We build cutting cells for pressure-vessel shops and sell them through dealers.
We need a floor-standing robot arm that carries an abrasive waterjet head and cuts openings in dished vessel ends.

1. Volume: 100 a year.
2. Openings are up to 400 mm across, with the jet kept square to the curved surface. With the nozzle pointing straight down, it must reach 2.4 m from the column's centre at 1.4 m above the floor.
3. Work stands all round the robot, so it must cover a full 360°.
4. It carries 130 kg at a tool flange to ISO 9409-1-125-6-M10, so that dealers can fit other tools.
5. The three main axes move at 90°/s or more between cuts. The nozzle returns to a point within ±0.2 mm.
6. Our pump gives 3.8 l/min at 380 MPa through 3/8 inch tube. Everything under pressure is rated for 420 MPa. If the air supply fails, the water must shut off.
7. Garnet comes from overhead through a 19 mm hose. The operator must see from the floor how much is left.
8. Expect constant spray, garnet dust and 5 to 40 °C.
9. Safety to ISO 10218-1, with mechanical end stops on the main axes.
10. It stands on no more than 1.2 m square of floor. Dealers' cranes lift 1.5 t.
11. A dealer's fitter must be able to renew any high-pressure line with the robot still bolted down.
12. Works cost: under €75,000, without pump and control cabinet.
13. The maker is a machine builder with heavy milling. There is no money for permanent moulds or press tools, and two fitters build each robot.

**Design reasoning**

**Reach first**

A gantry would hold the nozzle stiffly, but covering 2.4 m all round means a clear span of 4.8 m, with legs far outside the 1.2 m of floor I am allowed. A serial arm on a column fits.

The flange sits 230 mm past the wrist centre and the nozzle tip 672 mm past the flange. With the nozzle down at 1.4 m, the wrist centre is therefore at 2.30 m. A turret standing directly on the floor plate would put its shoulder at about 0.88 m, and the arm I can afford would then reach only 2.2 m out. So the arm stands on a 1,550 mm pedestal, with the shoulder 850 mm above its foot, at 2.40 m.

The shoulder stands 325 mm out from the column and the lower arm is 1,100 mm long. The forearm is 1,220 mm long and set off 350 mm from the elbow axis, which makes √(350² + 1,220²) = 1,269 mm. Together that is 2,694 mm to the wrist centre, and 2.69 m at the height asked for.

Five axes would aim a round jet. The sixth turns the head about the jet, which keeps its tube from winding up and serves the dealers' other tools.

**What the shoulder has to hold**

Stretched level, the payload alone asks 130 × 9.81 × 2.60 = 3,320 N m of axis 2. I estimate another 5,600 N m for the links, so about 8,900 N m in all. The reducer is rated at 7,000 N m and peaks at 17,500. The motor gives 48 N m × 240 = 11,500 N m before losses, so the reducer is the limit.

A balancer would close the gap. It would also add cost and a heavy unit in the spray, for a load that the cutting head never makes: with the head alone the axis stays under its rating. The brief makes no such exception, so axis 2 must have one after all: 2,800 N m at full stretch leaves the reducer 8,900 − 2,800 = 6,100 N m. Its kind, its anchorages on turret and lower arm, and its room beside the hood and the arm's conduit over the whole swing of axis 2 have still to be worked out.

The ratio of 240 follows from speed: 90°/s is 15 rpm, or 3,600 rpm at a motor good for 4,000. Full torque is not available there, so top speed is for short moves at part load.

Axis 3 sees about 3,400 N m by estimate, against 4,500 rated. Axis 5 is rated at 1,000 N m. The payload takes 293 N m at the flange face, so by this axis's static torque its centre may lie about half a metre further out.

Cycloidal reducers suit this: each one's pair of angular contact bearings carries its joint. Their cases are made to my drawing, which ties us to one gear maker. In the fork, a 150 mm bore ball bearing supports the wrist's far side.

**Keeping motors out of the spray**

Motors on the wrist would be simple, but each weighs 11 kg, would hang 1.2 m beyond the elbow and would sit beside the jet. All three wrist motors go into the elbow box instead. Motor 4 drives through spur gears. Motors 5 and 6 drive a tube and a shaft inside it, then mitre gears and belts in the fork arms. That costs gears and careful shimming, but leaves the wrist sealed and slim.

**Castings, and where iron stops**

The base, turret and lower arm are ductile iron. From the elbow to the wrist body the links are heat-treated A356 aluminium, because iron with the same walls would weigh over two and a half times as much where the lever is longest.

At 100 a year, sand casting with cores suits these shapes. Weldments would need many plates for the bowed arm and the hollow fork, and permanent moulds are ruled out. Sand casting asks for 3 mm of stock on most milled faces and for openings that let the cores out.

Those openings weaken the lower arm in torsion. Its flanks are 10 mm thick at their widest line, and swell inward by 4 mm toward the shoulder and 8 mm toward the elbow. At axis 1's full peak torque of 12,000 N m I estimate 250 MPa, against 320 MPa yield for a 500-7 iron. But this stress would return with every hard start and stop, and such iron endures only about 220 MPa in fatigue, or 134 MPa at a notch. So drive 1 is held to half, 6,000 N m, which brings about 125 MPa and slower starts. That margin is too thin for an estimate: the stress at the openings' edges must be worked out, and the flanks thickened if it is higher. That needs a strain-gauge test too.

The pedestal is welded mild steel: a box plinth with a stool of four 127 mm tubes on it. The open stool lets a fitter reach the water inlet under its top plate. Fully stretched, arm and load pull off centre with about 11 kN m, while the whole weight resists with 12 kN m about the edge of the 1,006 mm floor plate. That is too close to rely on, so the plate takes floor anchors.

**Water at 420 MPa through six joints**

A swivel at every joint would mean six high-pressure seals to wear. Steel tube of 9.5 mm outside diameter can flex if it is wound long enough. So there is one swivel, at axis 1, where a full turn is needed. The tube then winds in a reel at axis 2, in another at axis 3, and as a loose coil round the forearm and wrist. The coil holds axes 4 and 6 to 240° each and ends axis 5 at −51°; the bare wrist already ends it at +125°. Straight down at 2.4 m needs about 45° there.

Through axis 1 the water rises in a straight standpipe. With the feed elbow off below, swivel and pipe draw out upward, and the robot stays bolted down.

At the head, 420 MPa on the 2 mm needle pushes with 1,320 N. The valve spring closes with 2,110 N, so loss of air should shut the water. The 0.33 mm orifice passes about 3.1 l/min at 380 MPa, with a discharge coefficient of 0.7, which the pump can feed.

**Garnet**

A remote hopper would leave a long hose full of garnet after each cut. A small clear hopper therefore hangs from a pivot on the elbow. It stays plumb while the forearm points steeply down, and rests on a rubber ring when the forearm rises. The hopper's funnel is turned from clear acrylic and polished, because a grey one would hide about the last half litre. Garnet dulls it, so it is stuck down with silicone, which a blade parts when the funnel is renewed.

**A full turn with a stop**

A fixed stop on axis 1 would lose its own width: a 42 mm pin and a 30 mm nose at 338 mm radius cost 12°. So the pin pushes a sliding dog, and the axis keeps ±180°. Axes 1 to 3 end on stainless cups that fold at about 50 kN. The largest absorbs an estimated 2.2 kJ in 44 mm and is then renewed. That is for the links alone: at 100°/s, 130 kg at the flange adds 1.7 kJ, and 3.9 kJ needs 78 mm of a 70 mm cup. Its 50 kN at 338 mm, 16,900 N m, would also bring the lower arm to about 350 MPa, past yield. Axis 1 needs a longer, softer cup and more way for its dog; axes 2 and 3 need longer cups.

**Cables, building and service**

Motor cables climb through a 90 mm bore round the standpipe and twist as the column turns. They work harder than usual there, because they bend and twist at once. The arm's harness runs in a conduit, part of the way inside the lower arm.

The fitters bolt base, reducer 1 and turret together, lower them onto the pedestal, then add motors 1 and 2, lower arm, elbow, forearm and wrist. The other motors go in once the elbow hangs on the arm. Coil, hopper and head come last. The fork's window and the covers open from outside, but many grease plugs lie behind covers.

**Check against the brief**

The model below still lacks the balancer and stops for the full load, and that holds up its release.

- Reach: met, 2.69 m at 1.4 m height, or 2.58 m with garnet, which needs the forearm 35° down. Full turn: met, ±180°.
- Openings of 400 mm, square to the surface: the axes allow it; a cut is to be tested.
- 130 kg: missed as a continuous load stretched level, where axis 2 needs 8,900 N m against 7,000 rated. It holds within peak torque, so the controller limits time there until the balancer is on. The flange is to the standard.
- Speed: 100, 90 and 110°/s on axes 1 to 3, met for short moves with the arm drawn in. Stretched level, raising the links alone at 90°/s takes 5,600 × 1.57 = 8.8 kW from a 7.5 kW motor, so that is missed. With the balancer it takes 2,800 × 1.57 = 4.4 kW, which is to be tested. Repeatability: to be tested.
- Water: parts are specified for 420 MPa; the pressure proof and the flexing life of the spirals are to be tested. Shut-off without air: the spring leaves 790 N for seal friction, which is to be measured.
- Garnet from overhead: met, the hopper's lid takes the 19 mm hose. Garnet in sight: met; hopper and funnel are both clear, so the last half litre shows too. The funnel is renewed when garnet dulls it. Spray and temperature: to be tested.
- ISO 10218-1: stops are provided, but with 130 kg they miss until those of axes 1 to 3 are redrawn; the crash test and assessment are outstanding.
- Floor: met, 1,006 mm square, and 1,080 mm over the pads above it. Lifts: met without the balancer, with the arm at about 1.3 t including its waterjet gear, and the pedestal at 1.0 t. That leaves 0.2 t for the balancer and the slings, so the complete arm is to be weighed.
- Water lines renewed in place: the layout allows it; changing the wound lines on site is to be tested.
- Cost: not costed. Sand patterns, welded pedestal and shared motor types serve it; the balancer adds to it. Quotes, and the hours of two fitters, are needed before release.

Weak spots remain. Shrinkage is likely at the root of the turret's cheek, in the elbow drum and in the near fork arm, so the first castings go for radiographs. The axis 1 cables need a life test. Near the ends of axis 2, software alone keeps the wrist and head off the base.

design.py (build123d, millimetres) builds the pieces and their assembly, and ends with product, the parts list, where each made piece names the folder of its shop programs. Its other words: bodies: what moves as one, the first standing still; joins: how the copies of a body hold; joints: a tree, each at 0 in the pose drawn; stops: copies that meet at the end of a range; couples: gears, screws, belts and cables; followers: pushed along until they touch; springs: their two ends; cables: drawn only; order: each copy with the way it comes from, and how far; show: about six seconds of the product at work; stands: false if it is held, hung or bolted down; mounted: what a wall, door or bench holds; pushed: stays until it is moved on; yearly: how many are made in a year; spec: the ratings, loads, sizes and flows of such a product; drives: what moves each axis; tools: tool points with their payload; harnesses: wires and cables with their ends, holds and runs, cut to length; tolerances: datums, sizes and fits that matter, by piece. Part 1 of 7:

FILE: design.py
"""Six-axis abrasive waterjet robot on a pedestal. Millimetres and degrees."""
import math
from dataclasses import dataclass, replace
from functools import cache

from build123d import *


# ---------------------------------------------------------------- planes, patterns and kinds of feature

def on_x(x, way=1, y=0, z=0):
    return Plane((x, y, z), (0, 1, 0), (way, 0, 0))


def on_y(y, way=-1, x=0, z=0):
    return Plane((x, y, z), (1, 0, 0), (0, way, 0))


def on_z(z, way=1, x=0, y=0):
    return Plane((x, y, z), (1, 0, 0), (0, 0, way))


def polar(radius, angle, about=(0, 0)):
    return about[0] + radius * math.cos(math.radians(angle)), about[1] + radius * math.sin(math.radians(angle))


def spoke(plane, angle, radius):
    """A plane square to y, turned by an angle from +x toward +z and moved out that way."""
    plane = plane.rotated((0, -angle, 0))
    return plane.shift_origin(plane.from_local_coords((radius, 0)))


def outward(plane):
    """The plane that looks along another's x."""
    return Plane(plane.origin, plane.z_dir, plane.x_dir)


def ring(pcd, count, first=0):
    return tuple(polar(pcd / 2, first + 360 * k / count) for k in range(count))


def corners(w, h, x=0, y=0):
    return tuple((x + i * w / 2, y + j * h / 2) for i, j in ((-1, -1), (1, -1), (1, 1), (-1, 1)))


def both_sides(points):
    """The points, then their mirror images about the first axis in reverse: a closed outline."""
    return (*points, *((p[0], -p[1], *p[2:]) for p in points[::-1]))


PITCH = {3: 0.5, 4: 0.7, 5: 0.8, 6: 1, 8: 1.25, 10: 1.5, 12: 1.75, 16: 2, 20: 2.5, 24: 3}  # ISO 261
CLEARANCE = {3: 3.4, 4: 4.5, 5: 5.5, 6: 6.6, 8: 9, 10: 11, 12: 13.5, 16: 17.5, 20: 22, 24: 26}  # ISO 273
CAP_HEAD = {3: (5.5, 2.5), 4: (7, 3), 5: (8.5, 4), 6: (10, 5), 8: (13, 6), 10: (16, 8), 12: (18, 10), 16: (24, 14), 20: (30, 17), 24: (36, 19)}  # ISO 4762: head, key
STOCK = 3  # machining stock on castings
GRINDING_STOCK = 0.4
LEAD_IN = 1  # chamfer at the mouth of a seat
EDGE_BREAK = 0.3  # off the cut edges that a hand meets
PLAY = 0.05  # off the diameter of a pilot or a shaft that slides in
TIGHT = 0.02  # off the diameter of a bearing seat, N7
NIP = 0.01  # a bearing's bore is so much under size (ISO 492), a dowel so much over (m6)
PIN_PLAY = 0.03  # off the diameter of a diamond pin's head
PIN_COLLAR, COLLAR_ROOM = (3, 1.5), (1, 0.1)  # its collar's diameter over the pin's, its height, and their room in a reducer
RING_LEAD = 20  # degrees of the lead-in to a bore that an O-ring enters, ISO 3601-2
DRILLED_BORE = 14  # wider bores are turned
CUTTER_R = 10  # corner left in a milled land
KEY_PLAY = 0.3  # over a key's back
CONE_DEPTH = 0.5 / math.tan(math.radians(30))  # of a 60 degree cone, for each mm of diameter


@dataclass(frozen=True, eq=False)
class Drilling:
    """Like holes that go into a plane. thread: depth tapped at diameter d; sunk: a counterbore's diameter and depth; cone: the mouth of a 60 degree seat."""
    plane: Plane
    points: tuple
    d: float
    depth: float
    thread: float = 0
    fine: float = 0
    reamed: bool = False
    flat: bool = False
    sunk: tuple = ()
    cone: float = 0

    @property
    def pitch(self):
        return self.fine or PITCH[self.d]

    @property
    def core(self):
        return round(self.d - self.pitch, 2) if self.thread else self.d

    def threads(self):
        at = self.plane.from_local_coords
        return [{"male": False, "d": self.d, "pitch": self.pitch, "from": list(at((*p, 0))), "to": list(at((*p, -self.thread)))} for p in self.points if self.thread]


@dataclass(frozen=True, eq=False)
class Bolts:
    """Cap screws whose thread starts at a plane and whose heads bear one grip above it."""
    name: str
    plane: Plane
    points: tuple
    d: int
    length: int
    grip: float

    def tapped(self, plane=None, through=0):
        thread = through + 2 * PITCH[self.d] if through else self.length - self.grip + 2 * PITCH[self.d]
        return Drilling(plane or self.plane, self.points, self.d, thread + 2 * PITCH[self.d], thread)

    def clear(self, plane=None, depth=0, sunk=0):
        plane = plane or self.plane.offset(self.grip + sunk)
        return Drilling(plane, self.points, CLEARANCE[self.d], (depth or self.grip + sunk) + 0.5, sunk=(CAP_HEAD[self.d][0] + 2, sunk) if sunk else ())

    def screws(self, frame=Location()):
        return [frame * self.plane.location * Pos(*p, self.grip) * make_cap_screw(self.d, self.length) for p in self.points]

    def under_heads(self, frame, washer=None):
        return [frame * self.plane.location * Pos(*p, self.grip - (washer or WIDE_WASHER[self.d])[2]) for p in self.points]


@dataclass(frozen=True, eq=False)
class Dowels:
    """Diamond pins, pressed one diameter deep into the link under a plane; a reducer shuts their collars in.

    Their heads slip into it and bear only along the pitch circle, so that its pilot alone centres it.
    """
    name: str
    plane: Plane
    points: tuple
    d: int
    length: int

    def flipped(self):
        """The same pins, for a link that lies over the plane."""
        return replace(self, plane=self.plane.reverse(), points=tuple((x, -y) for x, y in self.points))

    def under(self, through=0):
        return Drilling(self.plane, self.points, self.d, (through or self.d) + 2, reamed=True)

    def over(self, through=0):
        return replace(self.flipped().under(through), sunk=(self.d + PIN_COLLAR[0] + COLLAR_ROOM[0], PIN_COLLAR[1] + COLLAR_ROOM[1]))

    def pins(self, frame):
        return [frame * self.plane.location * Pos(x, y, -self.d) * Rot(0, 0, math.degrees(math.atan2(y, x))) * make_diamond_pin(self.d, self.length, *PIN_COLLAR) for x, y in self.points]


@dataclass(frozen=True, eq=False)
class Key:
    """A parallel key to DIN 6885 in a shaft of diameter d. sunk: the depth of its seat."""
    d: int
    w: int
    h: int
    sunk: float
    length: int

    @property
    def top(self):
        return self.d / 2 - self.sunk + self.h


@dataclass(frozen=True, eq=False)
class Seat:
    """A milled round seat or face with its floor in a plane. inner: the opening in that floor; mouth: height of the lead-in."""
    name: str
    plane: Plane
    d: float
    height: float = STOCK
    inner: float = 0
    mouth: float = 0
    floor_stock: float = STOCK


@dataclass(frozen=True, eq=False)
class Land:
    """A milled flat of w x h in a plane. rim: its width, where the middle is open."""
    name: str
    plane: Plane
    w: float
    h: float
    height: float = STOCK
    rim: float = 0


@dataclass(frozen=True, eq=False)
class Turning:
    """A turned piece as (diameter, z) along its outside and its bore. grooves, and recesses in the bore: (root, from, to); threads: (d, pitch, from, to); leads: (bore, z of its mouth, length) of the lead-ins for O-rings."""
    outside: tuple
    inside: tuple = ()
    edge: float = 0.5
    grooves: tuple = ()
    threads: tuple = ()
    leads: tuple = ()
    recesses: tuple = ()

    def lead_ins(self):
        """Each as (diameter, z) at its mouth and where it meets the bore."""
        return [((d + 2 * abs(length) * math.tan(math.radians(RING_LEAD)), z), (d, z + length)) for d, z, length in self.leads]

    def profile(self, side):
        """The outside (1) or the bore (-1) with every square edge broken; drilled bores stay sharp."""
        points = self.outside if side > 0 else self.inside
        run = [(points[0][0] - 4 * side, points[0][1]), *points, (points[-1][0] - 4 * side, points[-1][1])] if points else []
        out, e = [], self.edge
        for (d0, z0), (d, z), (d1, z1) in zip(run, run[1:], run[2:]):
            if side < 0 and d <= DRILLED_BORE:
                out.append((d, z))
            elif z0 == z and d1 == d and side * (d - d0) > 2 * e:
                out += [(d - 2 * e * side, z), (d, z + e)]
            elif z1 == z and d0 == d and side * (d - d1) > 2 * e:
                out += [(d, z - e), (d - 2 * e * side, z)]
            else:
                out.append((d, z))
        return out


def steps(start, *runs):
    """(diameter, z) points of plain steps, each given as (diameter, where it ends)."""
    ends = [start, *(z for _, z in runs)]
    return tuple(p for (d, z), before in zip(runs, ends) for p in ((d, before), (d, z)))


@dataclass(frozen=True, eq=False)
class Motor:
    """A servo motor with its flange face at z = 0 and its shaft toward +z. plugs: the way its two sockets look along z; shoulder: diameter and z of the one on its shaft."""
    name: str
    frame: int
    length: int
    pilot: float
    pcd: int
    screw: int
    flange: int
    key: Key
    plugs: int
    kg: float
    shoulder: tuple

    @property
    def shaft(self):
        """Its diameter and length."""
        return self.key.d, self.key.length + 12

    def socket(self, side):
        """The mouth of the power (-1) or encoder (1) socket."""
        return Vector(side * 20, self.frame / 2 + 18, -self.length + 85 + 20 * self.plugs)


@dataclass(frozen=True, eq=False)
class Reducer:
    """A cycloidal reducer with its output face at z = 0. case: (diameter, depth to its end) from the front, which lies one gap deep; kg: case and carrier."""
    name: str
    ratio: int
    carrier: int
    gap: int
    case: tuple
    journal: int
    kg: tuple


# ---------------------------------------------------------------- axes

PEDESTAL_H = 1550
SHOULDER_X, SHOULDER_Z = 325, 850
ARM_L = 1100
ELBOW_OFFSET = 350
FOREARM_L = 1220
FLANGE_X = 230
ZERO_HEADING = -90  # axis 1 at 0 looks away from the sockets
POSE = {1: 54, 2: 53, 3: 5, 4: 50, 5: 39, 6: 27}
COIL_TRAVEL = {4: 120, 5: 90, 6: 120}  # each way from the pose, in which the pressure coil is at rest; the bare wrist would turn 360, 125 and 360
LIMITS = {1: (-180, 180), 2: (-75, 95), 3: (-130, 85), 5: (POSE[5] - COIL_TRAVEL[5], 125), **{k: (POSE[k] - COIL_TRAVEL[k], POSE[k] + COIL_TRAVEL[k]) for k in (4, 6)}}
OVERRUN = 2  # within so much past these limits, axes 1 to 3 meet their buffers

BASE = Pos(0, 0, PEDESTAL_H)
TURRET = BASE * Rot(0, 0, ZERO_HEADING + POSE[1])
ARM = TURRET * Pos(SHOULDER_X, 0, SHOULDER_Z) * Rot(0, POSE[2], 0)
ELBOW = ARM * Pos(0, 0, ARM_L) * Rot(0, POSE[3], 0) * Pos(0, 0, ELBOW_OFFSET)
FOREARM = ELBOW * Rot(POSE[4], 0, 0)
WRIST = FOREARM * Pos(FOREARM_L, 0, 0) * Rot(0, POSE[5], 0)
TOOL = WRIST * Rot(POSE[6], 0, 0) * on_x(FLANGE_X).location
CENTRE = ((0, 0),)


def axis_2(y, way=-1):
    return on_y(y, way, SHOULDER_X, SHOULDER_Z)


def axis_3(y, way=-1):
    return on_y(y, way, 0, -ELBOW_OFFSET)


def axis_5(y, way=-1):
    return on_y(y, way, FOREARM_L)


def cross_axis(y, way=-1):
    return on_y(y, way, CROSS_X)


# ---------------------------------------------------------------- drives

MAIN_MOTOR = Motor("AC servo motor 400 V 7.5 kW 48 N m 18 A, to 4000 rpm, flange 180, with 24 V brake and absolute encoder", 180, 400, 114.3, 200, 12, 20, Key(35, 10, 8, 5, 67), 1, 36, (45, 5))
ELBOW_MOTOR = replace(MAIN_MOTOR, name="AC servo motor 400 V 5.5 kW 35 N m 14 A, to 4000 rpm, flange 180, with 24 V brake and absolute encoder", length=340, kg=28)
WRIST_MOTOR = Motor("AC servo motor 400 V 3 kW 9.55 N m 7 A, to 5000 rpm, flange 130, with 24 V brake and absolute encoder", 130, 215, 110, 145, 8, 12, Key(22, 6, 6, 3.5, 53), -1, 11, (25, 5))
REDUCER = {  # the gear maker builds them to this drawing, with the flanges that show on the arm and the input neck of 6; no stock unit fits these seats
    1: Reducer("hollow cycloidal reducer 4900 N m 40:1, cased to drawing", 40, 380, 15, ((470, 65), (570, 105), (470, 135)), 130, (72, 70)),
    2: Reducer("cycloidal reducer 7000 N m 240:1, cased to drawing", 240, 270, 37, ((314, 114), (406, 137), (330, 185)), 56, (37, 68)),
    3: Reducer("cycloidal reducer 4900 N m 161:1, cased to drawing", 161, 220, 8, ((266, 40), (336, 62), (270, 137)), 56, (23, 31)),
    4: Reducer("hollow cycloidal reducer 1200 N m 36:1, cased to drawing", 36, 236, 6, ((262, 23), (310, 45), (260, 85)), 70, (10.5, 14)),
    5: Reducer("cycloidal reducer 1000 N m 141:1, cased to drawing", 141, 132, 8, ((160, 64), (196, 84)), 30, (5.2, 6.4)),
    6: Reducer("cycloidal reducer 650 N m 91:1, cased to drawing, with input neck", 91, 124, 12, ((178, 28), (150, 88)), 30, (4.6, 4.3)),
}
GEARS = {1: (3, 20, 90), 4: (2, 21, 84)}  # module, pinion teeth, wheel teeth
BACKLASH = 0.12
CENTRES = {k: m * (a + b) / 2 for k, (m, a, b) in GEARS.items()}
LARGE_MITRE = (2.5, 32, 13, 38, 56, 60)  # module, teeth, face, apex to web, hub, apex to back
SMALL_MITRE = (2, 24, 10, 18, 36, 36)
MITRE_SCREW_IN = 4
BELT_PITCH, BELT_W, BELT_BACK, PULLEY_TEETH, PULLEY_D, PULLEY_W, PULLEY_RIM = 8, 20, 2.4, 22, 54.65, 25, 61  # HTD 8M
MOTOR_BELT, FORK_BELT, TAKE_UP = 384, 720, 2  # an idler takes up 0.7 to 4 of a fork belt's length
MOTOR_SPAN, FORK_SPAN = ((length - BELT_PITCH * PULLEY_TEETH) / 2 for length in (MOTOR_BELT, FORK_BELT - TAKE_UP))
IDLER = f"flanged idler pulley HTD 8M, {PULLEY_TEETH} teeth, on two sealed ball bearings"
SHAFT_KEY, TUBE_KEY, WHEEL_KEY = Key(20, 6, 6, 3.5, 14), Key(35, 6, 4, 2.5, 14), Key(60, 18, 7, 4.8, 36)  # the drive tube's wall takes only a low key, which bears 84 MPa at peak torque
CROSS_X = FOREARM_L - FORK_SPAN

# ---------------------------------------------------------------- pedestal

FLOOR_PLATE, FLOOR_HOLE_D, ANCHOR_SPANS, ANCHOR_D = (1006, 1006, 30), 600, (936, 596), 25
PLINTH_W, PLINTH_D, PLINTH_TOP, PLINTH_T = 740, 760, 800, 20
PAD, PAD_AT = (340, 280, 37), (370, 270)
FOOT, FOOT_X = (270, 240, 22), 330
POST_AT, POST_D, RAIL_D, TUBE_WALL, RAIL_Z, RAIL_SHORT = (295, 270), 127, 121, 8, 1050, 38
STOOL_PLATE = (820, 700, 42)  # pads, feet and this plate are faced after welding; their bare faces earth the pedestal through the base
FOOT_Z = PLINTH_TOP + PAD[2]
POST_L = PEDESTAL_H - STOOL_PLATE[2] - FOOT_Z - FOOT[2]
STOOL_SCREW_AT = ((425, -80), (425, 80))  # x, and y from the post
STOOL_SCREWS = Bolts("Stool screw", on_z(FOOT_Z), tuple((i * x, j * POST_AT[1] + y) for i, j in corners(2, 2) for x, y in STOOL_SCREW_AT), 20, 55, FOOT[2])

# ---------------------------------------------------------------- base

BASE_FOOT, BASE_R, BASE_H, BASE_WALL = (712, 584, 40), 315, 260, 15
BASE_CONE = ((375, 39), (312, 98))
DECK_Z, DECK_T, A1_FACE_Z = 180, 34, 175
SOCKET_BOX, SOCKET_Y, SOCKET_WINDOW, SOCKET_Z = (396, 220), 410, (340, 150), 94
BULKHEAD_Y, BULKHEAD_T, TERMINAL_ROOF_Z = 225, 14, 140  # a cast wall shuts the terminal box off from the cable room
GASKET_T, GASKET_GAP = 1.5, 1.2  # as cut and as squeezed
CABLE_TUBE_D, CABLE_TUBE_BORE, CABLE_TUBE_TOP = 100, 90, 425
FOOT_SCREWS = Bolts("Foot screw", on_z(0), corners(544, 512) + corners(650, 424), 24, 70, 38)
FOOT_DOWELS, FOOT_DOWEL = ((-328, 165), (328, 165)), (20, 40)  # one round, one diamond
A1_OUT = Bolts("Axis 1 output screw", on_z(A1_FACE_Z, -1), ring(310, 12, 15), 20, 60, 27)
SOCKET_PLATE = (380, 186, 6)
SOCKET_SEAT = Plane((0, SOCKET_Y, SOCKET_Z), (-1, 0, 0), (0, 1, 0))
SOCKET_FACE = SOCKET_SEAT.offset(GASKET_GAP)
SOCKET_SCREWS = Bolts("Socket plate screw", SOCKET_SEAT, corners(360, 166) + corners(120, 166), 6, 20, GASKET_GAP + SOCKET_PLATE[2])
EYE_THREAD = 24  # for ISO 3266 eyebolts: the robot is slung from the four corners of its base
BASE_EYES = Drilling(on_z(BASE_FOOT[2]), corners(644, 528), EYE_THREAD, BASE_FOOT[2] + 12, BASE_FOOT[2] + 6)

# ---------------------------------------------------------------- turret

SKIRT_Z, TURRET_DECK_Z, COVE_R = 264, 410, 40
SKIRT = ((0, SKIRT_Z), (331, SKIRT_Z), (329, 325), (324, 330), (318, 332), (315, 338), (311, TURRET_DECK_Z, 32), (0, TURRET_DECK_Z))
A1_CASE_Z, GEAR_ROOM_Z, MOTOR_1_Z = 280, 394, 415
MOTOR_1_ANGLE = 153
MOTOR_1_AT = polar(CENTRES[1], MOTOR_1_ANGLE)
TAIL, TAIL_Z, TAIL_TOP, TAIL_WALL = ((-600, -105, 15), (-505, -203, 15), (30, -203, 30), (128, -40, 15), (-186, 203, 15), (-505, 203, 15), (-600, 105, 15)), 312, 510, 11
WELL, WELL_TOP, WELL_WALL = ((-268, -95, 40), (135, -95, 80), (135, 215, 60), (-268, 215, 90)), 682, 11
ROOF_Z, ROOF_T, SHELF_W = 654, 10, 44  # a plate inside the well's rim roofs the cable tube and carries the swivel
ROOF = ((-130, -81, 4), (121, -81, 66), (121, 100, 4), (26, 100, 10), (26, 200, 4), (-53, 200, 4), (-53, -19, 6), (-130, -19, 4))
SHELVES = ((-98, WELL[0][1], -1), (0, WELL[2][1], 1))  # x, the wall that each stands on, and its side
ROOF_SCREWS = Bolts("Roof screw", on_z(ROOF_Z), tuple((x + off, wall - side * 29) for x, wall, side in SHELVES for off in (-10, 10)), 8, 25, ROOF_T)
CHEEK_Y, CHEEK_BACK, CHEEK_R, GUARD_LIP_Y = -18, 65, 230, 112
CHEEK = ((60, 340), (312, 340), (526, 748), (325, 850), (105, 790), (60, 690))
BUTTRESS, BUTTRESS_Y = ((128, 300), (272, 300), (488, 672), (128, 672)), 176
FRONT_POCKET, FRONT_POCKET_Y = ((288, 345, 6), (520, 345), (520, 652), (392, 652, 14), (262, 425, 14)), (14, 160)
BACK_POCKET = ((146, 425, 12), (238, 425, 12), (350, 620, 12), (146, 620, 12))
STOP_RIB, STOP_RIB_Y = ((150, 395), (250, 395), (296, 562), (296, 637), (259, 647), (245, 604), (245, 570, 30), (205, 440, 60)), -68
LEDGE, LEDGE_Z = ((4, -90), (4, -196), (48, -196, 10), (150, -70, 140), (262, -62), (262, -10), (100, -10)), (588, 608)
STOP_LUG, STOP_PIN_X = (80, 104, 58), 338
A1_CASE = Bolts("Axis 1 case screw", on_z(A1_CASE_Z, -1), ring(524, 16, 11.25), 16, 65, 40)
A2_CASE = Bolts("Axis 2 case screw", axis_2(CHEEK_Y), ring(366, 12, 15), 20, 55, 23)
MOTOR_1_FACE = on_z(MOTOR_1_Z, -1, *MOTOR_1_AT).rotated((0, 0, 180))
MOTOR_2_TURN = 90
MOTOR_2_FACE = axis_2(CHEEK_BACK).rotated((0, -MOTOR_2_TURN, 0))
MOTOR_1_SCREWS = Bolts("Motor 1 screw", on_z(MOTOR_1_Z, 1, *MOTOR_1_AT), ring(MAIN_MOTOR.pcd, 4, 45), 12, 35, MAIN_MOTOR.flange)
MOTOR_2_SCREWS = replace(MOTOR_1_SCREWS, name="Motor 2 screw", plane=axis_2(CHEEK_BACK, 1))
TUBE_SEAL = (CABLE_TUBE_D, 120, 12)  # DIN 3760
HOOD, HOOD_Y, HOOD_W, HOOD_T = ((-528, 490), (20, 490), (27, 598), (-164, 700), (-392, 700)), -200, 98, 3
HOOD_SLOT = 58  # open toward the turret, so that the hood goes on over the laid conduit
WELL_WINDOW = corners(140, 130, -105, 505)
HOOD_SCREWS = Bolts("Hood screw", on_y(HOOD_Y), ((-490, 499), (-260, 499), (-10, 499)), 6, 10, HOOD_T)
TAIL_LID = ((-602, -98), (-272, -98), (-272, 205), (-506, 205), (-602, 106))
TAIL_SCREWS = Bolts("Tail lid screw", on_z(TAIL_TOP), ((-594, -80), (-594, 80), (-490, 197), (-290, 197)), 5, 12, HOOD_T)
TAIL_SIDE_HOLES = Drilling(on_y(TAIL[1][1]), ((-255, 378), (-255, 444)), 6, TAIL_WALL + 5, TAIL_WALL + 3)
TAIL_EYES, TAIL_BOSS_Z = ((-540, -70), (-540, 70)), 356
TURRET_EYES = [Drilling(on_z(TAIL_BOSS_Z), TAIL_EYES, EYE_THREAD, 56, 50), Drilling(on_z(SHOULDER_Z + CHEEK_R, 1, SHOULDER_X, 24), CENTRE, EYE_THREAD, 46, 40)]
DRAIN_D = 20
TURRET_DRAINS = [Drilling(on_y(300, 1, 0, TURRET_DECK_Z + DRAIN_D / 2 - 1), ((-70, 0), (50, 0)), DRAIN_D, 104), Drilling(on_z(TAIL_Z, -1), corners(130, 290, -400), DRAIN_D, TAIL_WALL + 2)]  # well and tail

# ---------------------------------------------------------------- lower arm

ARM_OUT_Y, ARM_PARTING_Y, ARM_WALL, ARM_ROOF = -330, -242, 10, 12
ARM_SWELL = (4, 8)  # the flanks thicken inward by so much toward the shoulder cup and the elbow cup, whose open sections carry the beam's torsion
ARM_SHOULDER_Y, ARM_ELBOW_Y, ELBOW_RIM_Y = -120, -215, -278
ARM_WIDEST = (157, 134, ((72, 280), (36, 590), (58, 850)), ((-196, 260), (-214, 600), (-192, 890)))  # end radii, front edge, back edge as (x, z)
ARM_FACE = (105, 100, ((12, 290), (-8, 590), (16, 850)), ((-138, 270), (-168, 600), (-154, 880)))
ARM_BEND = 16  # the bowed beam leaves each hub at this angle
SHOULDER_RAMP, ELBOW_RAMP = (52, 152), (35, 160)  # from the axis, along the beam
A2_FACE_Y, A3_FACE_Y = -155, -222
A2_OUT = Bolts("Axis 2 output screw", on_y(A2_FACE_Y), tuple(polar(r, 103 + 120 * k + a) for k in range(3) for r, a in ((112, -17), (112, 0), (112, 17), (78, 0))), 20, 65, 33)
A3_OUT = Bolts("Axis 3 output screw", on_y(A3_FACE_Y, z=ARM_L), tuple(polar(84, 170 + 180 * k + a) for k in range(2) for a in (-34, 0, 34)), 20, 60, 28)
CONDUIT_BORE, CONDUIT_D = 40, 53
ARM_CLAMP, CLAMP_BORE_AT = (112, 30, 65), 34  # width, length, height
ARM_PAD = (132, 52, 4)
FLANK_BLOCK, FLANK_BLOCK_AT = (50, 56, 50), (52, 880)
ARM_PADS = (on_y(ARM_OUT_Y, -1, -46, 190).rotated((0, -ARM_BEND, 0)), on_y(ARM_OUT_Y, -1, -62, 906).rotated((0, ARM_BEND, 0)))
ARM_CLAMP_SCREWS = [Bolts(f"{end} clamp screw", pad.offset(-ARM_ROOF), ((-42, 0), (42, 0)), 8, 30, ARM_ROOF + ARM_PAD[2]) for end, pad in zip(("Shoulder", "Elbow"), ARM_PADS)]

# ---------------------------------------------------------------- elbow housing

BOX_SECTION = ((-112, -156), (112, -156), (171, -104, 20), (171, 90, 12), (150, 190), (-150, 190), (-171, 90, 12), (-171, -104, 20))
BOX_ROOM = ((-98, -144, 8), (-98, -190, 12), (98, -190, 12), (98, -144, 8), (157, -96, 12), (157, 88, 8), (141, 172, 8), (-141, 172, 8), (-157, 88, 8), (-157, -96, 12))
BOX_BACK, BOX_FRONT, BOX_TOP, BOX_SIDE = -138, 186, 187, -175
DRUM_R, DRUM_FRONT, A4_CASE_X, A4_FACE_X = 166, 301, 275, 320
WEB, WEB_Y, BOSS_R = ((BOX_BACK - STOCK, -130), (BOX_BACK - STOCK, -350), (146, -395), (226, -130)), (-115, 135), 156
WEB_SLOPE = 17
ELBOW_FOOT = ((17, -151), (28, -186), (80, -186), (65, -137))  # from axis 3; the housing stands on it while its lid seat is milled
WEB_ROOM = ((-122, -350), (130, -350), (193, -144, 10), (110, -144, 10), (110, -206, 8), (-122, -206, 10))
A3_CASE_Y, MOTOR_3_Y, MOTOR_4_X, GEAR_WALL_X = -160, -55, 150, 170
A3_CASE = Bolts("Axis 3 case screw", axis_3(A3_CASE_Y), ring(302, 16, 0), 12, 45, 22)
A4_CASE = Bolts("Axis 4 case screw", on_x(A4_CASE_X), ring(286, 12, 0), 10, 40, 22)
MOTOR_3_FACE = axis_3(MOTOR_3_Y)
MOTOR_3_SCREWS = replace(MOTOR_1_SCREWS, name="Motor 3 screw", plane=axis_3(MOTOR_3_Y, 1))
MOTOR_4_FACE = on_x(MOTOR_4_X, 1, 0, -CENTRES[4]).rotated((90, 0, 0))
MOTOR_4_SCREWS = Bolts("Motor 4 screw", on_x(MOTOR_4_X, -1, 0, -CENTRES[4]), ring(WRIST_MOTOR.pcd, 4, 45), 8, 22, WRIST_MOTOR.flange)
MOTOR_PLATE_X, MOTOR_PLATE_T = 80, 10
PILLAR = (8, 13, MOTOR_4_X - MOTOR_PLATE_X - MOTOR_PLATE_T, 12)  # thread, across flats, length, stud
MOTOR_RISE = 40  # of the belts, from level
MOTOR_AT = polar(MOTOR_SPAN, MOTOR_RISE)
PILLARS = ((-48, 76), (42, 76), (46, -78))  # from the motor's axis, outward and up
MOTOR_PLATE = ((-66, 92, 8), (-66, -66, 8), (16, -66, 6), (30, -94, 6), (66, -94, 8), (66, 60, 8), (54, 92, 8))
MOTOR_5_FACE, MOTOR_6_FACE = (on_x(MOTOR_PLATE_X, 1, side * MOTOR_AT[0], MOTOR_AT[1]) for side in (-1, 1))
BELT_MOTOR_SCREWS = Bolts("Belt motor screw", on_x(MOTOR_PLATE_X, -1), tuple(polar(WRIST_MOTOR.pcd / 2, a, (side * MOTOR_AT[0], -MOTOR_AT[1])) for side in (-1, 1) for a in range(45, 360, 90)), 8, 22, WRIST_MOTOR.flange)
PILLAR_WASHER = (16, 8.4, 1.6)  # ISO 7089
PILLAR_SCREWS = Bolts("Pillar screw", on_x(MOTOR_4_X - PILLAR[2], -1), tuple((side * (MOTOR_AT[0] + u), -MOTOR_AT[1] - v) for side in (-1, 1) for u, v in PILLARS),
                      8, 25, MOTOR_PLATE_T + PILLAR_WASHER[2])
LID, LID_X, LID_WINDOW = (330, 304, 20), 20, (250, 250)
LID_SCREWS = Bolts("Lid screw", on_z(BOX_TOP, 1, LID_X), corners(100, 268, -5) + corners(290, 90), 8, 35, LID[2])
SIDE_PLATE, SIDE_PLATE_AT, GLAND_OFF = (200, 158, 6), (19, -8), (-44, -6)
SIDE_FACE = on_y(BOX_SIDE, -1, *SIDE_PLATE_AT)
SIDE_SCREWS = Bolts("Conduit plate screw", SIDE_FACE, corners(SIDE_PLATE[0] - 18, SIDE_PLATE[1] - 18), 6, 16, SIDE_PLATE[2])
COVER_WALL, COVER_FLANGE = 5, 8
COVER_SEAT = COVER_FLANGE - 1.5  # the screws of the rear and motor covers bear on spot faces
REAR_COVER_DEPTH = 72
REAR_COVER = tuple((x, -z, r) for z, x, r in both_sides(((-202, -114, 10), (-156, -114, 10), (-104, -171, 20), (90, -171, 12), (186, -151, 6))))
REAR_DOME = [tuple((x, -z, 24) for z, x in both_sides(half)) for half in (((-178, -70), (-90, -156), (70, -156), (174, -128)), ((-150, -40), (-70, -110), (60, -110), (160, -96)))]
REAR_SCREWS = Bolts("Rear cover screw", on_x(BOX_BACK, -1), ((-164, -70), (164, -70), (-164, 80), (164, 80), (-100, -180), (100, -180), (-60, 196), (60, 196)), 5, 20, COVER_SEAT)
MOTOR_ROOM = ((-108, -108, 30), (108, -108, 30), (108, 142, 30), (-108, 142, 30))
MOTOR_COVER_DEPTH = 162
MOTOR_COVER_FACE = Plane((0, WEB_Y[1], -ELBOW_OFFSET), (-1, 0, 0), (0, 1, 0))
MOTOR_COVER_SCREWS = Bolts("Motor cover screw", MOTOR_COVER_FACE, corners(244, 150, 0, 25), 6, 20, COVER_SEAT)
BRACKET_FACE = Plane((0, 0, -ELBOW_OFFSET), (0, 1, 0), (1, 0, 0)).rotated((0, WEB_SLOPE, 0)).offset(166)
BRACKET_FACE = BRACKET_FACE.shift_origin(BRACKET_FACE.from_local_coords((0, 76)))
BRACKET_TUBE = (70, 40, 3)
BRACKET_SCREWS = Bolts("Reel bracket screw", BRACKET_FACE, ((-92, 0), (104, 0)), 10, 25, BRACKET_TUBE[2])
HOSE_CLAMP = (59, 30, 42)  # DIN 3015, group 4; takes the pull of the overhead hoses
HOSE_CLAMP_SCREWS = Bolts("Hose clamp screw", on_y(BOX_SECTION[2][0], 1, 20, 50).rotated((0, 25, 0)), ((-20, 0), (20, 0)), 6, 50, HOSE_CLAMP[2])

# ---------------------------------------------------------------- forearm and wrist

ROOT_X, ROOT_FRONT, ROOT_R = 316, 344, 125
FOREARM_TUBE = ((104, ROOT_FRONT), (100, 400), (88, 445), (82, 800), (84, 880))  # radius, x
A4_WASHER = (30, 17, 3)  # ISO 7089, hardened; with the screws tightened to 90 kN, the casting bears 195 MPa
FOREARM_WALL, FLUTE_D = 8, A4_WASHER[0] + 3
FORK_R, THROAT_X, NEAR_ARM, FAR_ARM = 115, 1012, (-92, -187), (102, 140)
FORK_BACK, FORK_BACK_R, FORK_BEVEL = 872, 94, 8
WINDOW_Z, WINDOW_X, WINDOW, WINDOW_PLATE = 108, 944, (72, 104), (104, 144, 3)
BULKHEAD_X, BULKHEAD_CORE, MITRE_ROOM, MITRE_ROOM_Y = 866, 52, (886, 998, 72, 78), (-126, 98)  # from x, to x, half width of its square middle, half height
A4_PCD, ROOT_T = 210, 22
A4_OUT = Bolts("Axis 4 output screw", on_x(A4_FACE_X), ring(A4_PCD, 8, 22.5), 16, 50, ROOT_T + A4_WASHER[2])
A5_FACE_Y, A5_CASE_Y, FAR_SEAT_Y, SUPPORT_Y = -86, -150, 119, 106
A5_CASE = Bolts("Axis 5 case screw", axis_5(A5_CASE_Y), ring(179, 12, 0), 8, 35, 20)
WINDOW_SCREWS = Bolts("Inspection plate screw", on_z(WINDOW_Z, 1, WINDOW_X), corners(WINDOW_PLATE[0] - 18, WINDOW_PLATE[1] - 18), 6, 14, WINDOW_PLATE[2] + GASKET_GAP)
THROAT_PAD, THROAT_BORE, THROAT_SEAT = (96, 44, 6), 63, (72, 3)  # the bulkhead's seat is bored through this opening
THROAT_SCREWS = Bolts("Throat pad screw", on_x(THROAT_X), ((-41, 0), (41, 0)), 5, 12, THROAT_PAD[2])
SIDE_COVER_AT = both_sides(((-329, -60), (-190, -95.5), (-55, -103.5), polar(107, -55)))  # from axis 5
NEAR_COVER_SCREWS = Bolts("Near cover screw", axis_5(NEAR_ARM[1]), SIDE_COVER_AT, 5, 20, COVER_FLANGE + GASKET_GAP)
FAR_COVER_SCREWS = replace(NEAR_COVER_SCREWS, name="Far cover screw", plane=axis_5(FAR_ARM[1], 1))
NEAR_COVER_DEPTH, FAR_COVER_DEPTH, COVER_GROOVES = 43, 30, (-108, 8)
ZERO_PLATE = (16, 46, 1.5)
ZERO_PLATE_SCREWS = Bolts("Zero plate screw", outward(spoke(axis_5(-140), 17, FORK_R - 2.5)), ((0, -16), (0, 16)), 3, 6, ZERO_PLATE[2])
NEAR_CARTRIDGE_SCREWS = Bolts("Near cartridge screw", cross_axis(A5_CASE_Y), ring(102, 4, 45), 6, 20, 10)
FAR_CARTRIDGE_SCREWS = Bolts("Far cartridge screw", cross_axis(FAR_SEAT_Y, 1), ring(80, 4, 45), 6, 20, 10)
WRIST_SIDES, WRIST_HUB_R, NOSE_R, NOSE_X, WRIST_WALL = (-90, 100), 102, 98, 180, 11
WRIST_ROWS = ((-112, 150, 140, 22), (-85, 168, 186, 30), (15, 172, 222, 40), (138, 168, 180, 44))  # x, width, height, corner bevel
WRIST_ROOM = ((-101, 132, 128, 18), (-80, 142, 164, 23), (15, 142, 200, 30), (112, 142, 166, 35))
WRIST_LUG_ANGLE = 84
A5_WASHER = (20, 10.5, 2)  # ISO 7089, hardened
A5_OUT = Bolts("Axis 5 output screw", on_y(A5_FACE_Y, 1), ring(88, 12, 15), 10, 35, 14 + A5_WASHER[2])
A6_FACE_X = 208
A6_CASE = Bolts("Axis 6 case screw", on_x(NOSE_X), ring(165, 12, 15), 6, 30, 16)
WIDE_WASHER = {5: (15, 5.3, 1.2), 6: (18, 6.4, 1.6), 8: (24, 8.4, 2)}  # DIN 9021; each laps over a bearing's ring and keeps it in
TRUNNION_T = 26
MITRE_SPACER, TUBE_SPACER, SHAFT_SHIM = (26, 20.1, 11), (42, 35.1, 9), (28, 20.1, 1)  # one behind each mitre gear sets its backlash
CIRCLIP, BORE_CLIP = (23.6, 19, 1.2), (65, 56, 2)  # DIN 471 and DIN 472
TRUNNION_SCREWS = Bolts("Trunnion screw", on_y(WRIST_SIDES[1], 1), ring(131, 6, 0), 8, 40, TRUNNION_T + WIDE_WASHER[8][2])
BEARING_SCREWS = Bolts("Tube bearing screw", on_x(MOTOR_4_X, -1), ring(73, 2), 5, 10, WIDE_WASHER[5][2])
BEARINGS = {"6004": (20, 42, 12), "6804": (20, 32, 7), "6007": (35, 62, 14), "61830": (150, 190, 20), "HK2020": (20, 26, 20)}
CROSS_SEAL, DRIVE_TUBE_SEAL = (25, 35, 7), (40, 52, 7)  # DIN 3760; they keep grease off the belts and out of the forearm
NEAR_CARTRIDGE = Turning(steps(-79, (88 - PLAY, 0), (116, 10)), steps(-79, (42 - TIGHT, -67), (CROSS_SEAL[1], -2), (42 - TIGHT, 10)))
FAR_CARTRIDGE = Turning(steps(-72, (60 - PLAY, 0), (96, 10)), steps(-72, (42 - TIGHT, -60), (CROSS_SEAL[1], -2), (42 - TIGHT, 10)))
TRUNNION = Turning(steps(-53, (60, -10), (112 - PLAY, 0), (150, TRUNNION_T)), steps(-53, (42 - TIGHT, -41), (CROSS_SEAL[1], 14), (42 - TIGHT, TRUNNION_T)))
IDLER_BEARING, THROW = (25, 37, 14), 6  # two 6805 in a toothed idler, which runs inside the belt
ECCENTRIC = Turning(steps(0, (28, 7.5), (IDLER_BEARING[0], 21.6)), edge=0.2)
IDLER_AT, IDLER_Y, BELT_WAY = (-196, 15), (-178, 134), 108
IDLER_SCREWS = [Bolts("Idler screw", axis_5(y, side), ((IDLER_AT[0] + THROW, IDLER_AT[1]),), 6, 35, ECCENTRIC.outside[-1][1] + WIDE_WASHER[6][2]) for y, side in zip(IDLER_Y, (-1, 1))]
CROSS_SHAFTS = {  # its cartridge, where that sits, the mitre gear, how far the gear's apex lies behind the seat, and where the pulley starts
    "Near": (NEAR_CARTRIDGE, FOREARM * NEAR_CARTRIDGE_SCREWS.plane.location, LARGE_MITRE, -A5_CASE_Y, 30),
    "Far": (FAR_CARTRIDGE, FOREARM * FAR_CARTRIDGE_SCREWS.plane.location, SMALL_MITRE, FAR_SEAT_Y, 17),
    "Wrist": (TRUNNION, WRIST * TRUNNION_SCREWS.plane.location, SMALL_MITRE, WRIST_SIDES[1], 36),
}
SHAFT_D, COLLAR_D, DRIVE_TUBE_D, DRIVE_TUBE_STOCK = SHAFT_KEY.d, CROSS_SEAL[0], TUBE_KEY.d, (41, 25)
LIP_LEAD = (2, 3)  # off the drive shaft's diameter, and over what length, at the end that enters the needle bearings' seals
PULLEY_6_X, PULLEY_5_X, WHEEL_4_X = 93, 120, 192
TUBE_END_X, SHAFT_END_X, CIRCLIP_X = CROSS_X - LARGE_MITRE[3] - 4, THROAT_X - 1, THROAT_X - 4
SHIM_X = CROSS_X - SMALL_MITRE[5] - SHAFT_SHIM[2]
END_FLOAT = 0.5  # the bulkhead's bearing locates the drive tube; the rear one slides so far each way
TUBE_BEARING_X = (MOTOR_4_X + END_FLOAT, BULKHEAD_X)
THROAT_BEARING_X = CIRCLIP_X - BEARINGS["6804"][2]
THROAT_CARRIER = Turning(steps(MITRE_ROOM[1], (THROAT_BORE - PLAY, THROAT_X - THROAT_SEAT[1]), (THROAT_SEAT[0] - 0.5, THROAT_X)),
                         steps(MITRE_ROOM[1], (28, THROAT_BEARING_X), (BEARINGS["6804"][1] - TIGHT, THROAT_X)))
WHEEL_1_Z, WHEEL_1_W = 336, 30
WHEEL_1_SCREWS = Bolts("Centre wheel screw", on_z(0), ring(146, 6), 8, 45, WHEEL_1_W)
TIP = {k: (m * (a + 2), m * (b + 2)) for k, (m, a, b) in GEARS.items()}
WHEEL_1 = Turning(steps(0, (TIP[1][1], WHEEL_1_W)), steps(0, (120, WHEEL_1_W)), 1)
PINION_1_L = MAIN_MOTOR.shaft[1] - MAIN_MOTOR.shoulder[1] + 0.5  # it stands over the shaft's end, so that the screw clamps it to the shoulder
PINION_1 = Turning(steps(0, (50, PINION_1_L - 32), (TIP[1][0], PINION_1_L)), steps(0, (MAIN_MOTOR.shaft[0], PINION_1_L)), 1)
PINION_SCREW = Bolts("Pinion screw", on_z(MAIN_MOTOR.shaft[1]), CENTRE, 12, 35, 10.5)  # at 40 kN, friction carries 90 N m, over the pinion's peak of 33
PINION_CAP, PINION_CAP_HOLES = Turning(steps(0, (48, 10))), [PINION_SCREW.clear(on_z(0, -1))]
WHEEL_4 = Turning(steps(0, (TIP[4][1], 22), (80, 38)), steps(0, (WHEEL_KEY.d, 38)))
PINION_4 = Turning(steps(0, (36, 17), (TIP[4][0], 41)), steps(0, (WRIST_MOTOR.shaft[0], 41)))
SET_SCREW = (5, 5)  # ends under the belt's teeth in the drive tube's pulley
HUB_SCREW_Z = {"Pinion 4": 8, "Wheel 4": 28}
CABLE_TUBE_Z = A1_FACE_Z - A1_OUT.grip
CABLE_TUBE_L = CABLE_TUBE_TOP - CABLE_TUBE_Z
BEAD_D, BEAD_BACK, BEAD_PLAY, BEAD_GROOVE_D, BEAD_GROOVE_END = 91, 11, 0.2, 91.5, 15  # each bush snaps into a groove, as acetal shrinks out of its fit in the cold
CABLE_TUBE = Turning(steps(0, (CABLE_TUBE_D + 0.08, 28)) + steps(31, (CABLE_TUBE_D, CABLE_TUBE_L)), steps(0, (CABLE_TUBE_BORE, CABLE_TUBE_L)), 1.5,
                     recesses=((BEAD_GROOVE_D, BEAD_BACK - BEAD_PLAY, BEAD_GROOVE_END), (BEAD_GROOVE_D, CABLE_TUBE_L - BEAD_GROOVE_END, CABLE_TUBE_L - BEAD_BACK + BEAD_PLAY)))
CABLE_BUSH = Turning(((CABLE_TUBE_BORE - 1, -16), *steps(-BEAD_BACK - 1, (BEAD_D, 0), (110, 10))), ((85, -16), (82, -8), (82, 0), (84, 5), (88, 8), (96, 10)), 1,
                     ((CABLE_TUBE_BORE + 0.1, -BEAD_BACK, -0.5),))  # lines each mouth, and roofs the seal
TOOL_FLANGE_X, TOOL_PILOT = A6_FACE_X - 4, 80
TOOL_FLANGE = Turning(steps(TOOL_FLANGE_X, (160, FLANGE_X)), steps(TOOL_FLANGE_X, (REDUCER[6].carrier, A6_FACE_X), (50, FLANGE_X - 8), (TOOL_PILOT, FLANGE_X)), 1)  # ISO 9409-1-125-6-M10
A6_OUT = Bolts("Axis 6 output screw", on_z(A6_FACE_X), ring(102, 12, 15), 8, 30, 13)
ADAPTER_T = 22
ADAPTER = Turning(steps(-6, (TOOL_PILOT - PLAY, 0), (182, ADAPTER_T)), edge=1)
ADAPTER_SCREWS = Bolts("Adapter screw", on_z(0), ring(125, 6, 30), 10, 25, 11)
TOOL_DOWEL, TOOL_PIN = ((-62.5, 0),), (10, 20)

# ---------------------------------------------------------------- dowels and zero holes


def pinned(bolts, d, radius, *angles):
    return Dowels(bolts.name.replace("screw", "dowel"), bolts.plane, tuple(polar(radius, a) for a in angles), d, 2 * d)


CASE_PINS = {1: pinned(A1_CASE, 16, 262, 0), 2: pinned(A2_CASE, 12, 183, -60), 3: pinned(A3_CASE, 12, 151, 56), 4: pinned(A4_CASE, 8, 143, 135), 5: pinned(A5_CASE, 8, 89, 15), 6: pinned(A6_CASE, 6, 82, 0)}
OUTPUT_PINS = {axis: pins.flipped() for axis, pins in {
    1: pinned(A1_OUT, 16, 155, 0), 2: pinned(A2_OUT, 20, 105, 43), 3: pinned(A3_OUT, 20, 82, 97, -83), 4: pinned(A4_OUT, 10, 105, 0),
    5: replace(pinned(A5_OUT, 8, 56, 0), length=14),  # its short head passes between the fork's arms
    6: pinned(A6_OUT, 6, 51, 0)}.items()}
LINK_PINS = {
    "Base": (OUTPUT_PINS[1],), "Turret": (CASE_PINS[1], CASE_PINS[2]), "Lower arm": (OUTPUT_PINS[2], OUTPUT_PINS[3]), "Elbow housing": (CASE_PINS[3], CASE_PINS[4]),
    "Forearm": (OUTPUT_PINS[4], CASE_PINS[5]), "Wrist body": (OUTPUT_PINS[5], CASE_PINS[6]), "Tool flange": (OUTPUT_PINS[6],)}
ZERO_R, ZERO_2_AT, ZERO_4_AT, ZERO_5_AT, ZERO_6_AT = 392, polar(217, 147), polar(143, 172), polar(108, -WRIST_LUG_ANGLE), polar(84, 180)

# ---------------------------------------------------------------- stops of axes 1 to 3

# An overrun trips the stop circuit: the brakes stop the rotors and hold the weight. The links' own energy at top speed, 2.2, 1.2 and 0.33 kJ,
# goes into a cup of annealed stainless steel, which folds up at 50 kN over 44, 24 and 7 mm, and is then renewed

BUFFER_D, BUFFER_WALL, BUFFER_END, BUFFER_L = 30, 2, 3, {1: 70, 2: 41, 3: 24}
BUFFER_CUPS = {axis: Turning(steps(0, (BUFFER_D, length - BUFFER_END), (BUFFER_D + 2 * BUFFER_WALL, length))) for axis, length in BUFFER_L.items()}
STOP_PIN_D, STOP_SHANK_D, STOP_SHANK_L = 42, 36, 40
STOP_PIN = Turning(steps(-34, (STOP_PIN_D, 0), (STOP_SHANK_D + 0.04, STOP_SHANK_L)), edge=1)
DOG, DOG_NOSE, DOG_Y, DOG_PLAY = (100, 56, 31.5), (30, 60), 343, 0.5  # the pin pushes it along the socket box, so that axis 1 has its full turn
DOG_TRAVEL = round((STOP_PIN_D + DOG_NOSE[0]) / 2 + polar(STOP_PIN_X, OVERRUN)[1])
DOG_COVER, DOG_COVER_Y = (300, 48, 10), 42  # laps over the dog's outer shoulder
DOG_WAY = (DOG[0] + 2 * (DOG_TRAVEL + BUFFER_L[1]), DOG[1] + DOG_PLAY, DOG[2] + DOG_PLAY)
DOG_SCREWS = Bolts("Dog cover screw", on_z(SOCKET_BOX[1] - STOCK, 1, 0, DOG_Y), tuple((x, DOG_COVER_Y) for x in range(-125, 126, 50)), 10, 30, DOG_COVER[2])
DOG_FLOOR = DOG_SCREWS.plane.offset(-DOG_WAY[2])

STOP_BLOCK, STOP_BLOCK_FACE, STOP_EAR = (40, 80, 95), spoke(on_y(ARM_SHOULDER_Y - 7, 1), 161, 227), (124, 58)  # runs between the turret's rib and the lug on its cheek
STOP_BLOCK_SCREWS = Bolts("Stop block screw", STOP_BLOCK_FACE.reverse(), ((0, -20), (0, 20)), 16, 80, 50)
CHEEK_LUG = (50, 46, 44, -64)  # angle of its stop face, radial and other width, y of its end
ARM_LUG, ARM_LUG_END = (48, 56, 82), spoke(on_y(-140, 1, 0, ARM_L), -99, 200)  # runs between two lugs of the elbow housing
ELBOW_LUGS, ELBOW_LUG = (9, 108), (44, 56, 20)
BUFFER_IN = 17  # from the end of the block or lug
TONGUE_W, TONGUE_L = {2: 28, 3: 38}, 38  # of the block and the lug, between their two buffers


def buffer_screws(middle, width):
    """One on each side of a tongue whose middle lies in this plane."""
    return [Bolts("Buffer screw", plane.offset(width / 2), CENTRE, 6, 10, BUFFER_END) for plane in (middle.reverse(), middle)]


def tongue_middle(end):
    return Plane(end.offset(-BUFFER_IN).origin, end.x_dir, end.y_dir)


BUFFER_SCREWS = {1: buffer_screws(on_x(0, z=BUFFER_D / 2 + 4), DOG[0]), 2: buffer_screws(tongue_middle(on_z(STOP_BLOCK[2])), TONGUE_W[2]), 3: buffer_screws(tongue_middle(ARM_LUG_END), TONGUE_W[3])}


def zero_hole(plane, point, d, depth):
    return Drilling(plane, (point,), d, depth, reamed=True)


ZERO_3 = outward(ARM_LUG_END.offset(-10))
ZERO_HOLES = {  # in the link that carries each axis, and in the one that turns, for 3 the other way round: a gauge pin passes both at 0
    1: (zero_hole(on_z(SOCKET_BOX[1] - STOCK), (0, ZERO_R), 8, 14), zero_hole(on_z(TAIL_BOSS_Z), (-ZERO_R, 0), 8, 46)),
    2: (zero_hole(axis_2(CHEEK_Y), ZERO_2_AT, 8, 22), zero_hole(on_y(ARM_SHOULDER_Y - 2 - STOP_EAR[1]), ZERO_2_AT, 8, STOP_EAR[1] + 2)),
    3: (zero_hole(Plane(Pos(0, 0, -ARM_L - ELBOW_OFFSET) * ZERO_3.location).offset(-30), (0, 0), 8, 18), zero_hole(ZERO_3.offset(ARM_LUG[0] / 2), (0, 0), 8, ARM_LUG[0] + 2)),
    4: (zero_hole(A4_CASE.plane.offset(A4_CASE.grip), ZERO_4_AT, 8, 16), zero_hole(A4_OUT.plane.offset(ROOT_T), ZERO_4_AT, 8, ROOT_T + 2)),
    5: (zero_hole(axis_5(FAR_ARM[1], 1), ZERO_5_AT, 6, 39), zero_hole(TRUNNION_SCREWS.plane, ZERO_5_AT, 6, 18)),
    6: (zero_hole(A6_CASE.plane.offset(A6_CASE.grip), ZERO_6_AT, 6, 12), zero_hole(on_z(ADAPTER_T), ZERO_6_AT, 6, ADAPTER_T + 2)),
}

# ---------------------------------------------------------------- grease ports and drains

PLUG = (10, 10)


def ports(plane, points, wall):
    return Drilling(plane, points, PLUG[0], wall + 7, PLUG[1] + 4.5)


TURRET_PORTS = [ports(on_z(TURRET_DECK_Z), ((160, -150), (-30, 180)), 16), ports(axis_2(CHEEK_BACK, 1), ring(272, 4), 30)]
ELBOW_PORTS = [ports(axis_3(MOTOR_3_Y + STOCK, 1), ((-30, -103), (30, -103)), 30), ports(on_x(MOTOR_4_X - STOCK, -1), ((-92, 50), (92, 50), (0, -108)), 24)]
FOREARM_PORTS = [ports(on_z(-100, -1, WINDOW_X), corners(44, 70)[::2], 40)]
REDUCER_5_PLUGS = Bolts("Reducer 5 plug screw", on_z(-REDUCER[5].case[-1][1], -1), ring(100, 2, 90), 6, 8, 0)  # their heads keep them off the carrier
REDUCER_5_PORTS = REDUCER_5_PLUGS.tapped()
WRIST_PORTS = [ports(on_x(WRIST_ROWS[0][0], -1), ring(84, 2, 90), WRIST_WALL)]  # reducer 6 is open to the wrist body, and shares its grease
ELBOW_DRAINS = Drilling(on_z(-ELBOW_OFFSET - BOSS_R, -1), corners(48, 100, 0, -44), 9, 50)

# ---------------------------------------------------------------- electrics

BOARD, BOARD_AT, SPACER_L = (170, 70, 1.6), (0, 34), 10
BOARD_SPACER = (3, 5.5, SPACER_L, 4)
BOARD_HOLES = corners(BOARD[0] - 12, BOARD[1] - 12) + ((0, -29), (0, 29))
CELL_AT = (16, 16)
CELL_HOLDER_PEGS = tuple((CELL_AT[0] + x, CELL_AT[1] + y) for x, y in ((2.75, 6), (49.23, -6)))
BOARD_FACE = Plane(SOCKET_FACE.from_local_coords((*BOARD_AT, -SPACER_L)), (1, 0, 0), (0, -1, 0))
BOARD_SCREWS = Bolts("Board screw", BOARD_FACE, BOARD_HOLES, 3, 6, BOARD[2])
POWER_SOCKETS, SIGNAL_SOCKET = ((90, -44), (-50, -44)), (126, 30)
SOCKET_CUTOUTS, SOCKET_FIXINGS = ((66, 35), (86, 35)), ((83, 32), (103, 32))  # sizes 10 B and 16 B: neither takes the other's plug
POWER_SOCKET_SCREWS = Bolts("Power socket screw", SOCKET_FACE.offset(SOCKET_PLATE[2]), tuple(p for at, fixing in zip(POWER_SOCKETS, SOCKET_FIXINGS) for p in corners(*fixing, *at)), 4, 10, 4)
SIGNAL_SOCKET_SCREWS = Bolts("Signal socket screw", POWER_SOCKET_SCREWS.plane, corners(28, 28, *SIGNAL_SOCKET), 3, 8, 4)
LOCK_WASHER = (10, 5.3, 0.6)  # DIN 6797
EARTH_SCREWS = Bolts("Earth screw", BOARD_FACE.offset(-SPACER_L).shift_origin(SOCKET_FACE.origin), tuple((-x, -13) for x, _ in POWER_SOCKETS), 5, 8, LOCK_WASHER[2])
BASE_EARTH_SCREW = Bolts("Base earth screw", on_y(BULKHEAD_Y, 1, -70, 50), CENTRE, 5, 8, LOCK_WASHER[2])
SERVO_CABLE_D, ENCODER_CABLE_D, ARM_HARNESS_D = 11.9, 6.1, 26
ENTRY_T, ENTRY_WINDOWS = 17, {"Base": (112, 36), "Roof": (65, 36)}  # split cable entry frames on cut-outs 24 B and 10 B; a slit grommet seals and grips each cable
ENTRY_SCREWS = {"Base": Bolts("Base entry screw", on_y(BULKHEAD_Y, 1, 85, 62), corners(130, 32), 5, 25, ENTRY_T),
                "Roof": Bolts("Roof entry screw", on_z(ROOF_Z + ROOF_T, 1, 52, 10).rotated((0, 0, 90)), corners(83, 32), 5, 25, ENTRY_T)}
GROMMETS = {  # place and bore
    "Base": {"arm": ((34, 0), ARM_HARNESS_D), "power 1": ((-10, 10), SERVO_CABLE_D), "power 2": ((-10, -10), SERVO_CABLE_D), "encoder 1": ((-40, 10), ENCODER_CABLE_D), "encoder 2": ((-40, -10), ENCODER_CABLE_D)},
    "Roof": {"power 1": ((8, 10), SERVO_CABLE_D), "power 2": ((-10, 10), SERVO_CABLE_D), "encoder 1": ((24, 10), ENCODER_CABLE_D), "encoder 2": ((-26, 10), ENCODER_CABLE_D)},
}
GLAND_SCREWS = Bolts("Gland screw", SIDE_FACE.offset(SIDE_PLATE[2]), corners(68, 68, *GLAND_OFF), 6, 14, 8)
HOOD_CLAMP_SCREWS = Bolts("Hood clamp screw", on_y(HOOD_Y, -1, -88, 607).rotated((0, 28, 0)), ARM_CLAMP_SCREWS[0].points, 8, 16, HOOD_T)

# ---------------------------------------------------------------- guard and reels

GUARD_T, GUARD_ARC, GUARD_Y = 1.5, (-41, 185), (CHEEK_BACK + 2, 478)
GUARD_SCREW_AT, GUARD_SCREW_Y = (-18, 75, 165), 92
GUARD_SPACER = (12, 6.4, 3)  # keeps the sheet off the cast lip
GUARD_R = math.hypot(CHEEK_R + GUARD_SPACER[2], GUARD_SPACER[0] / 2)
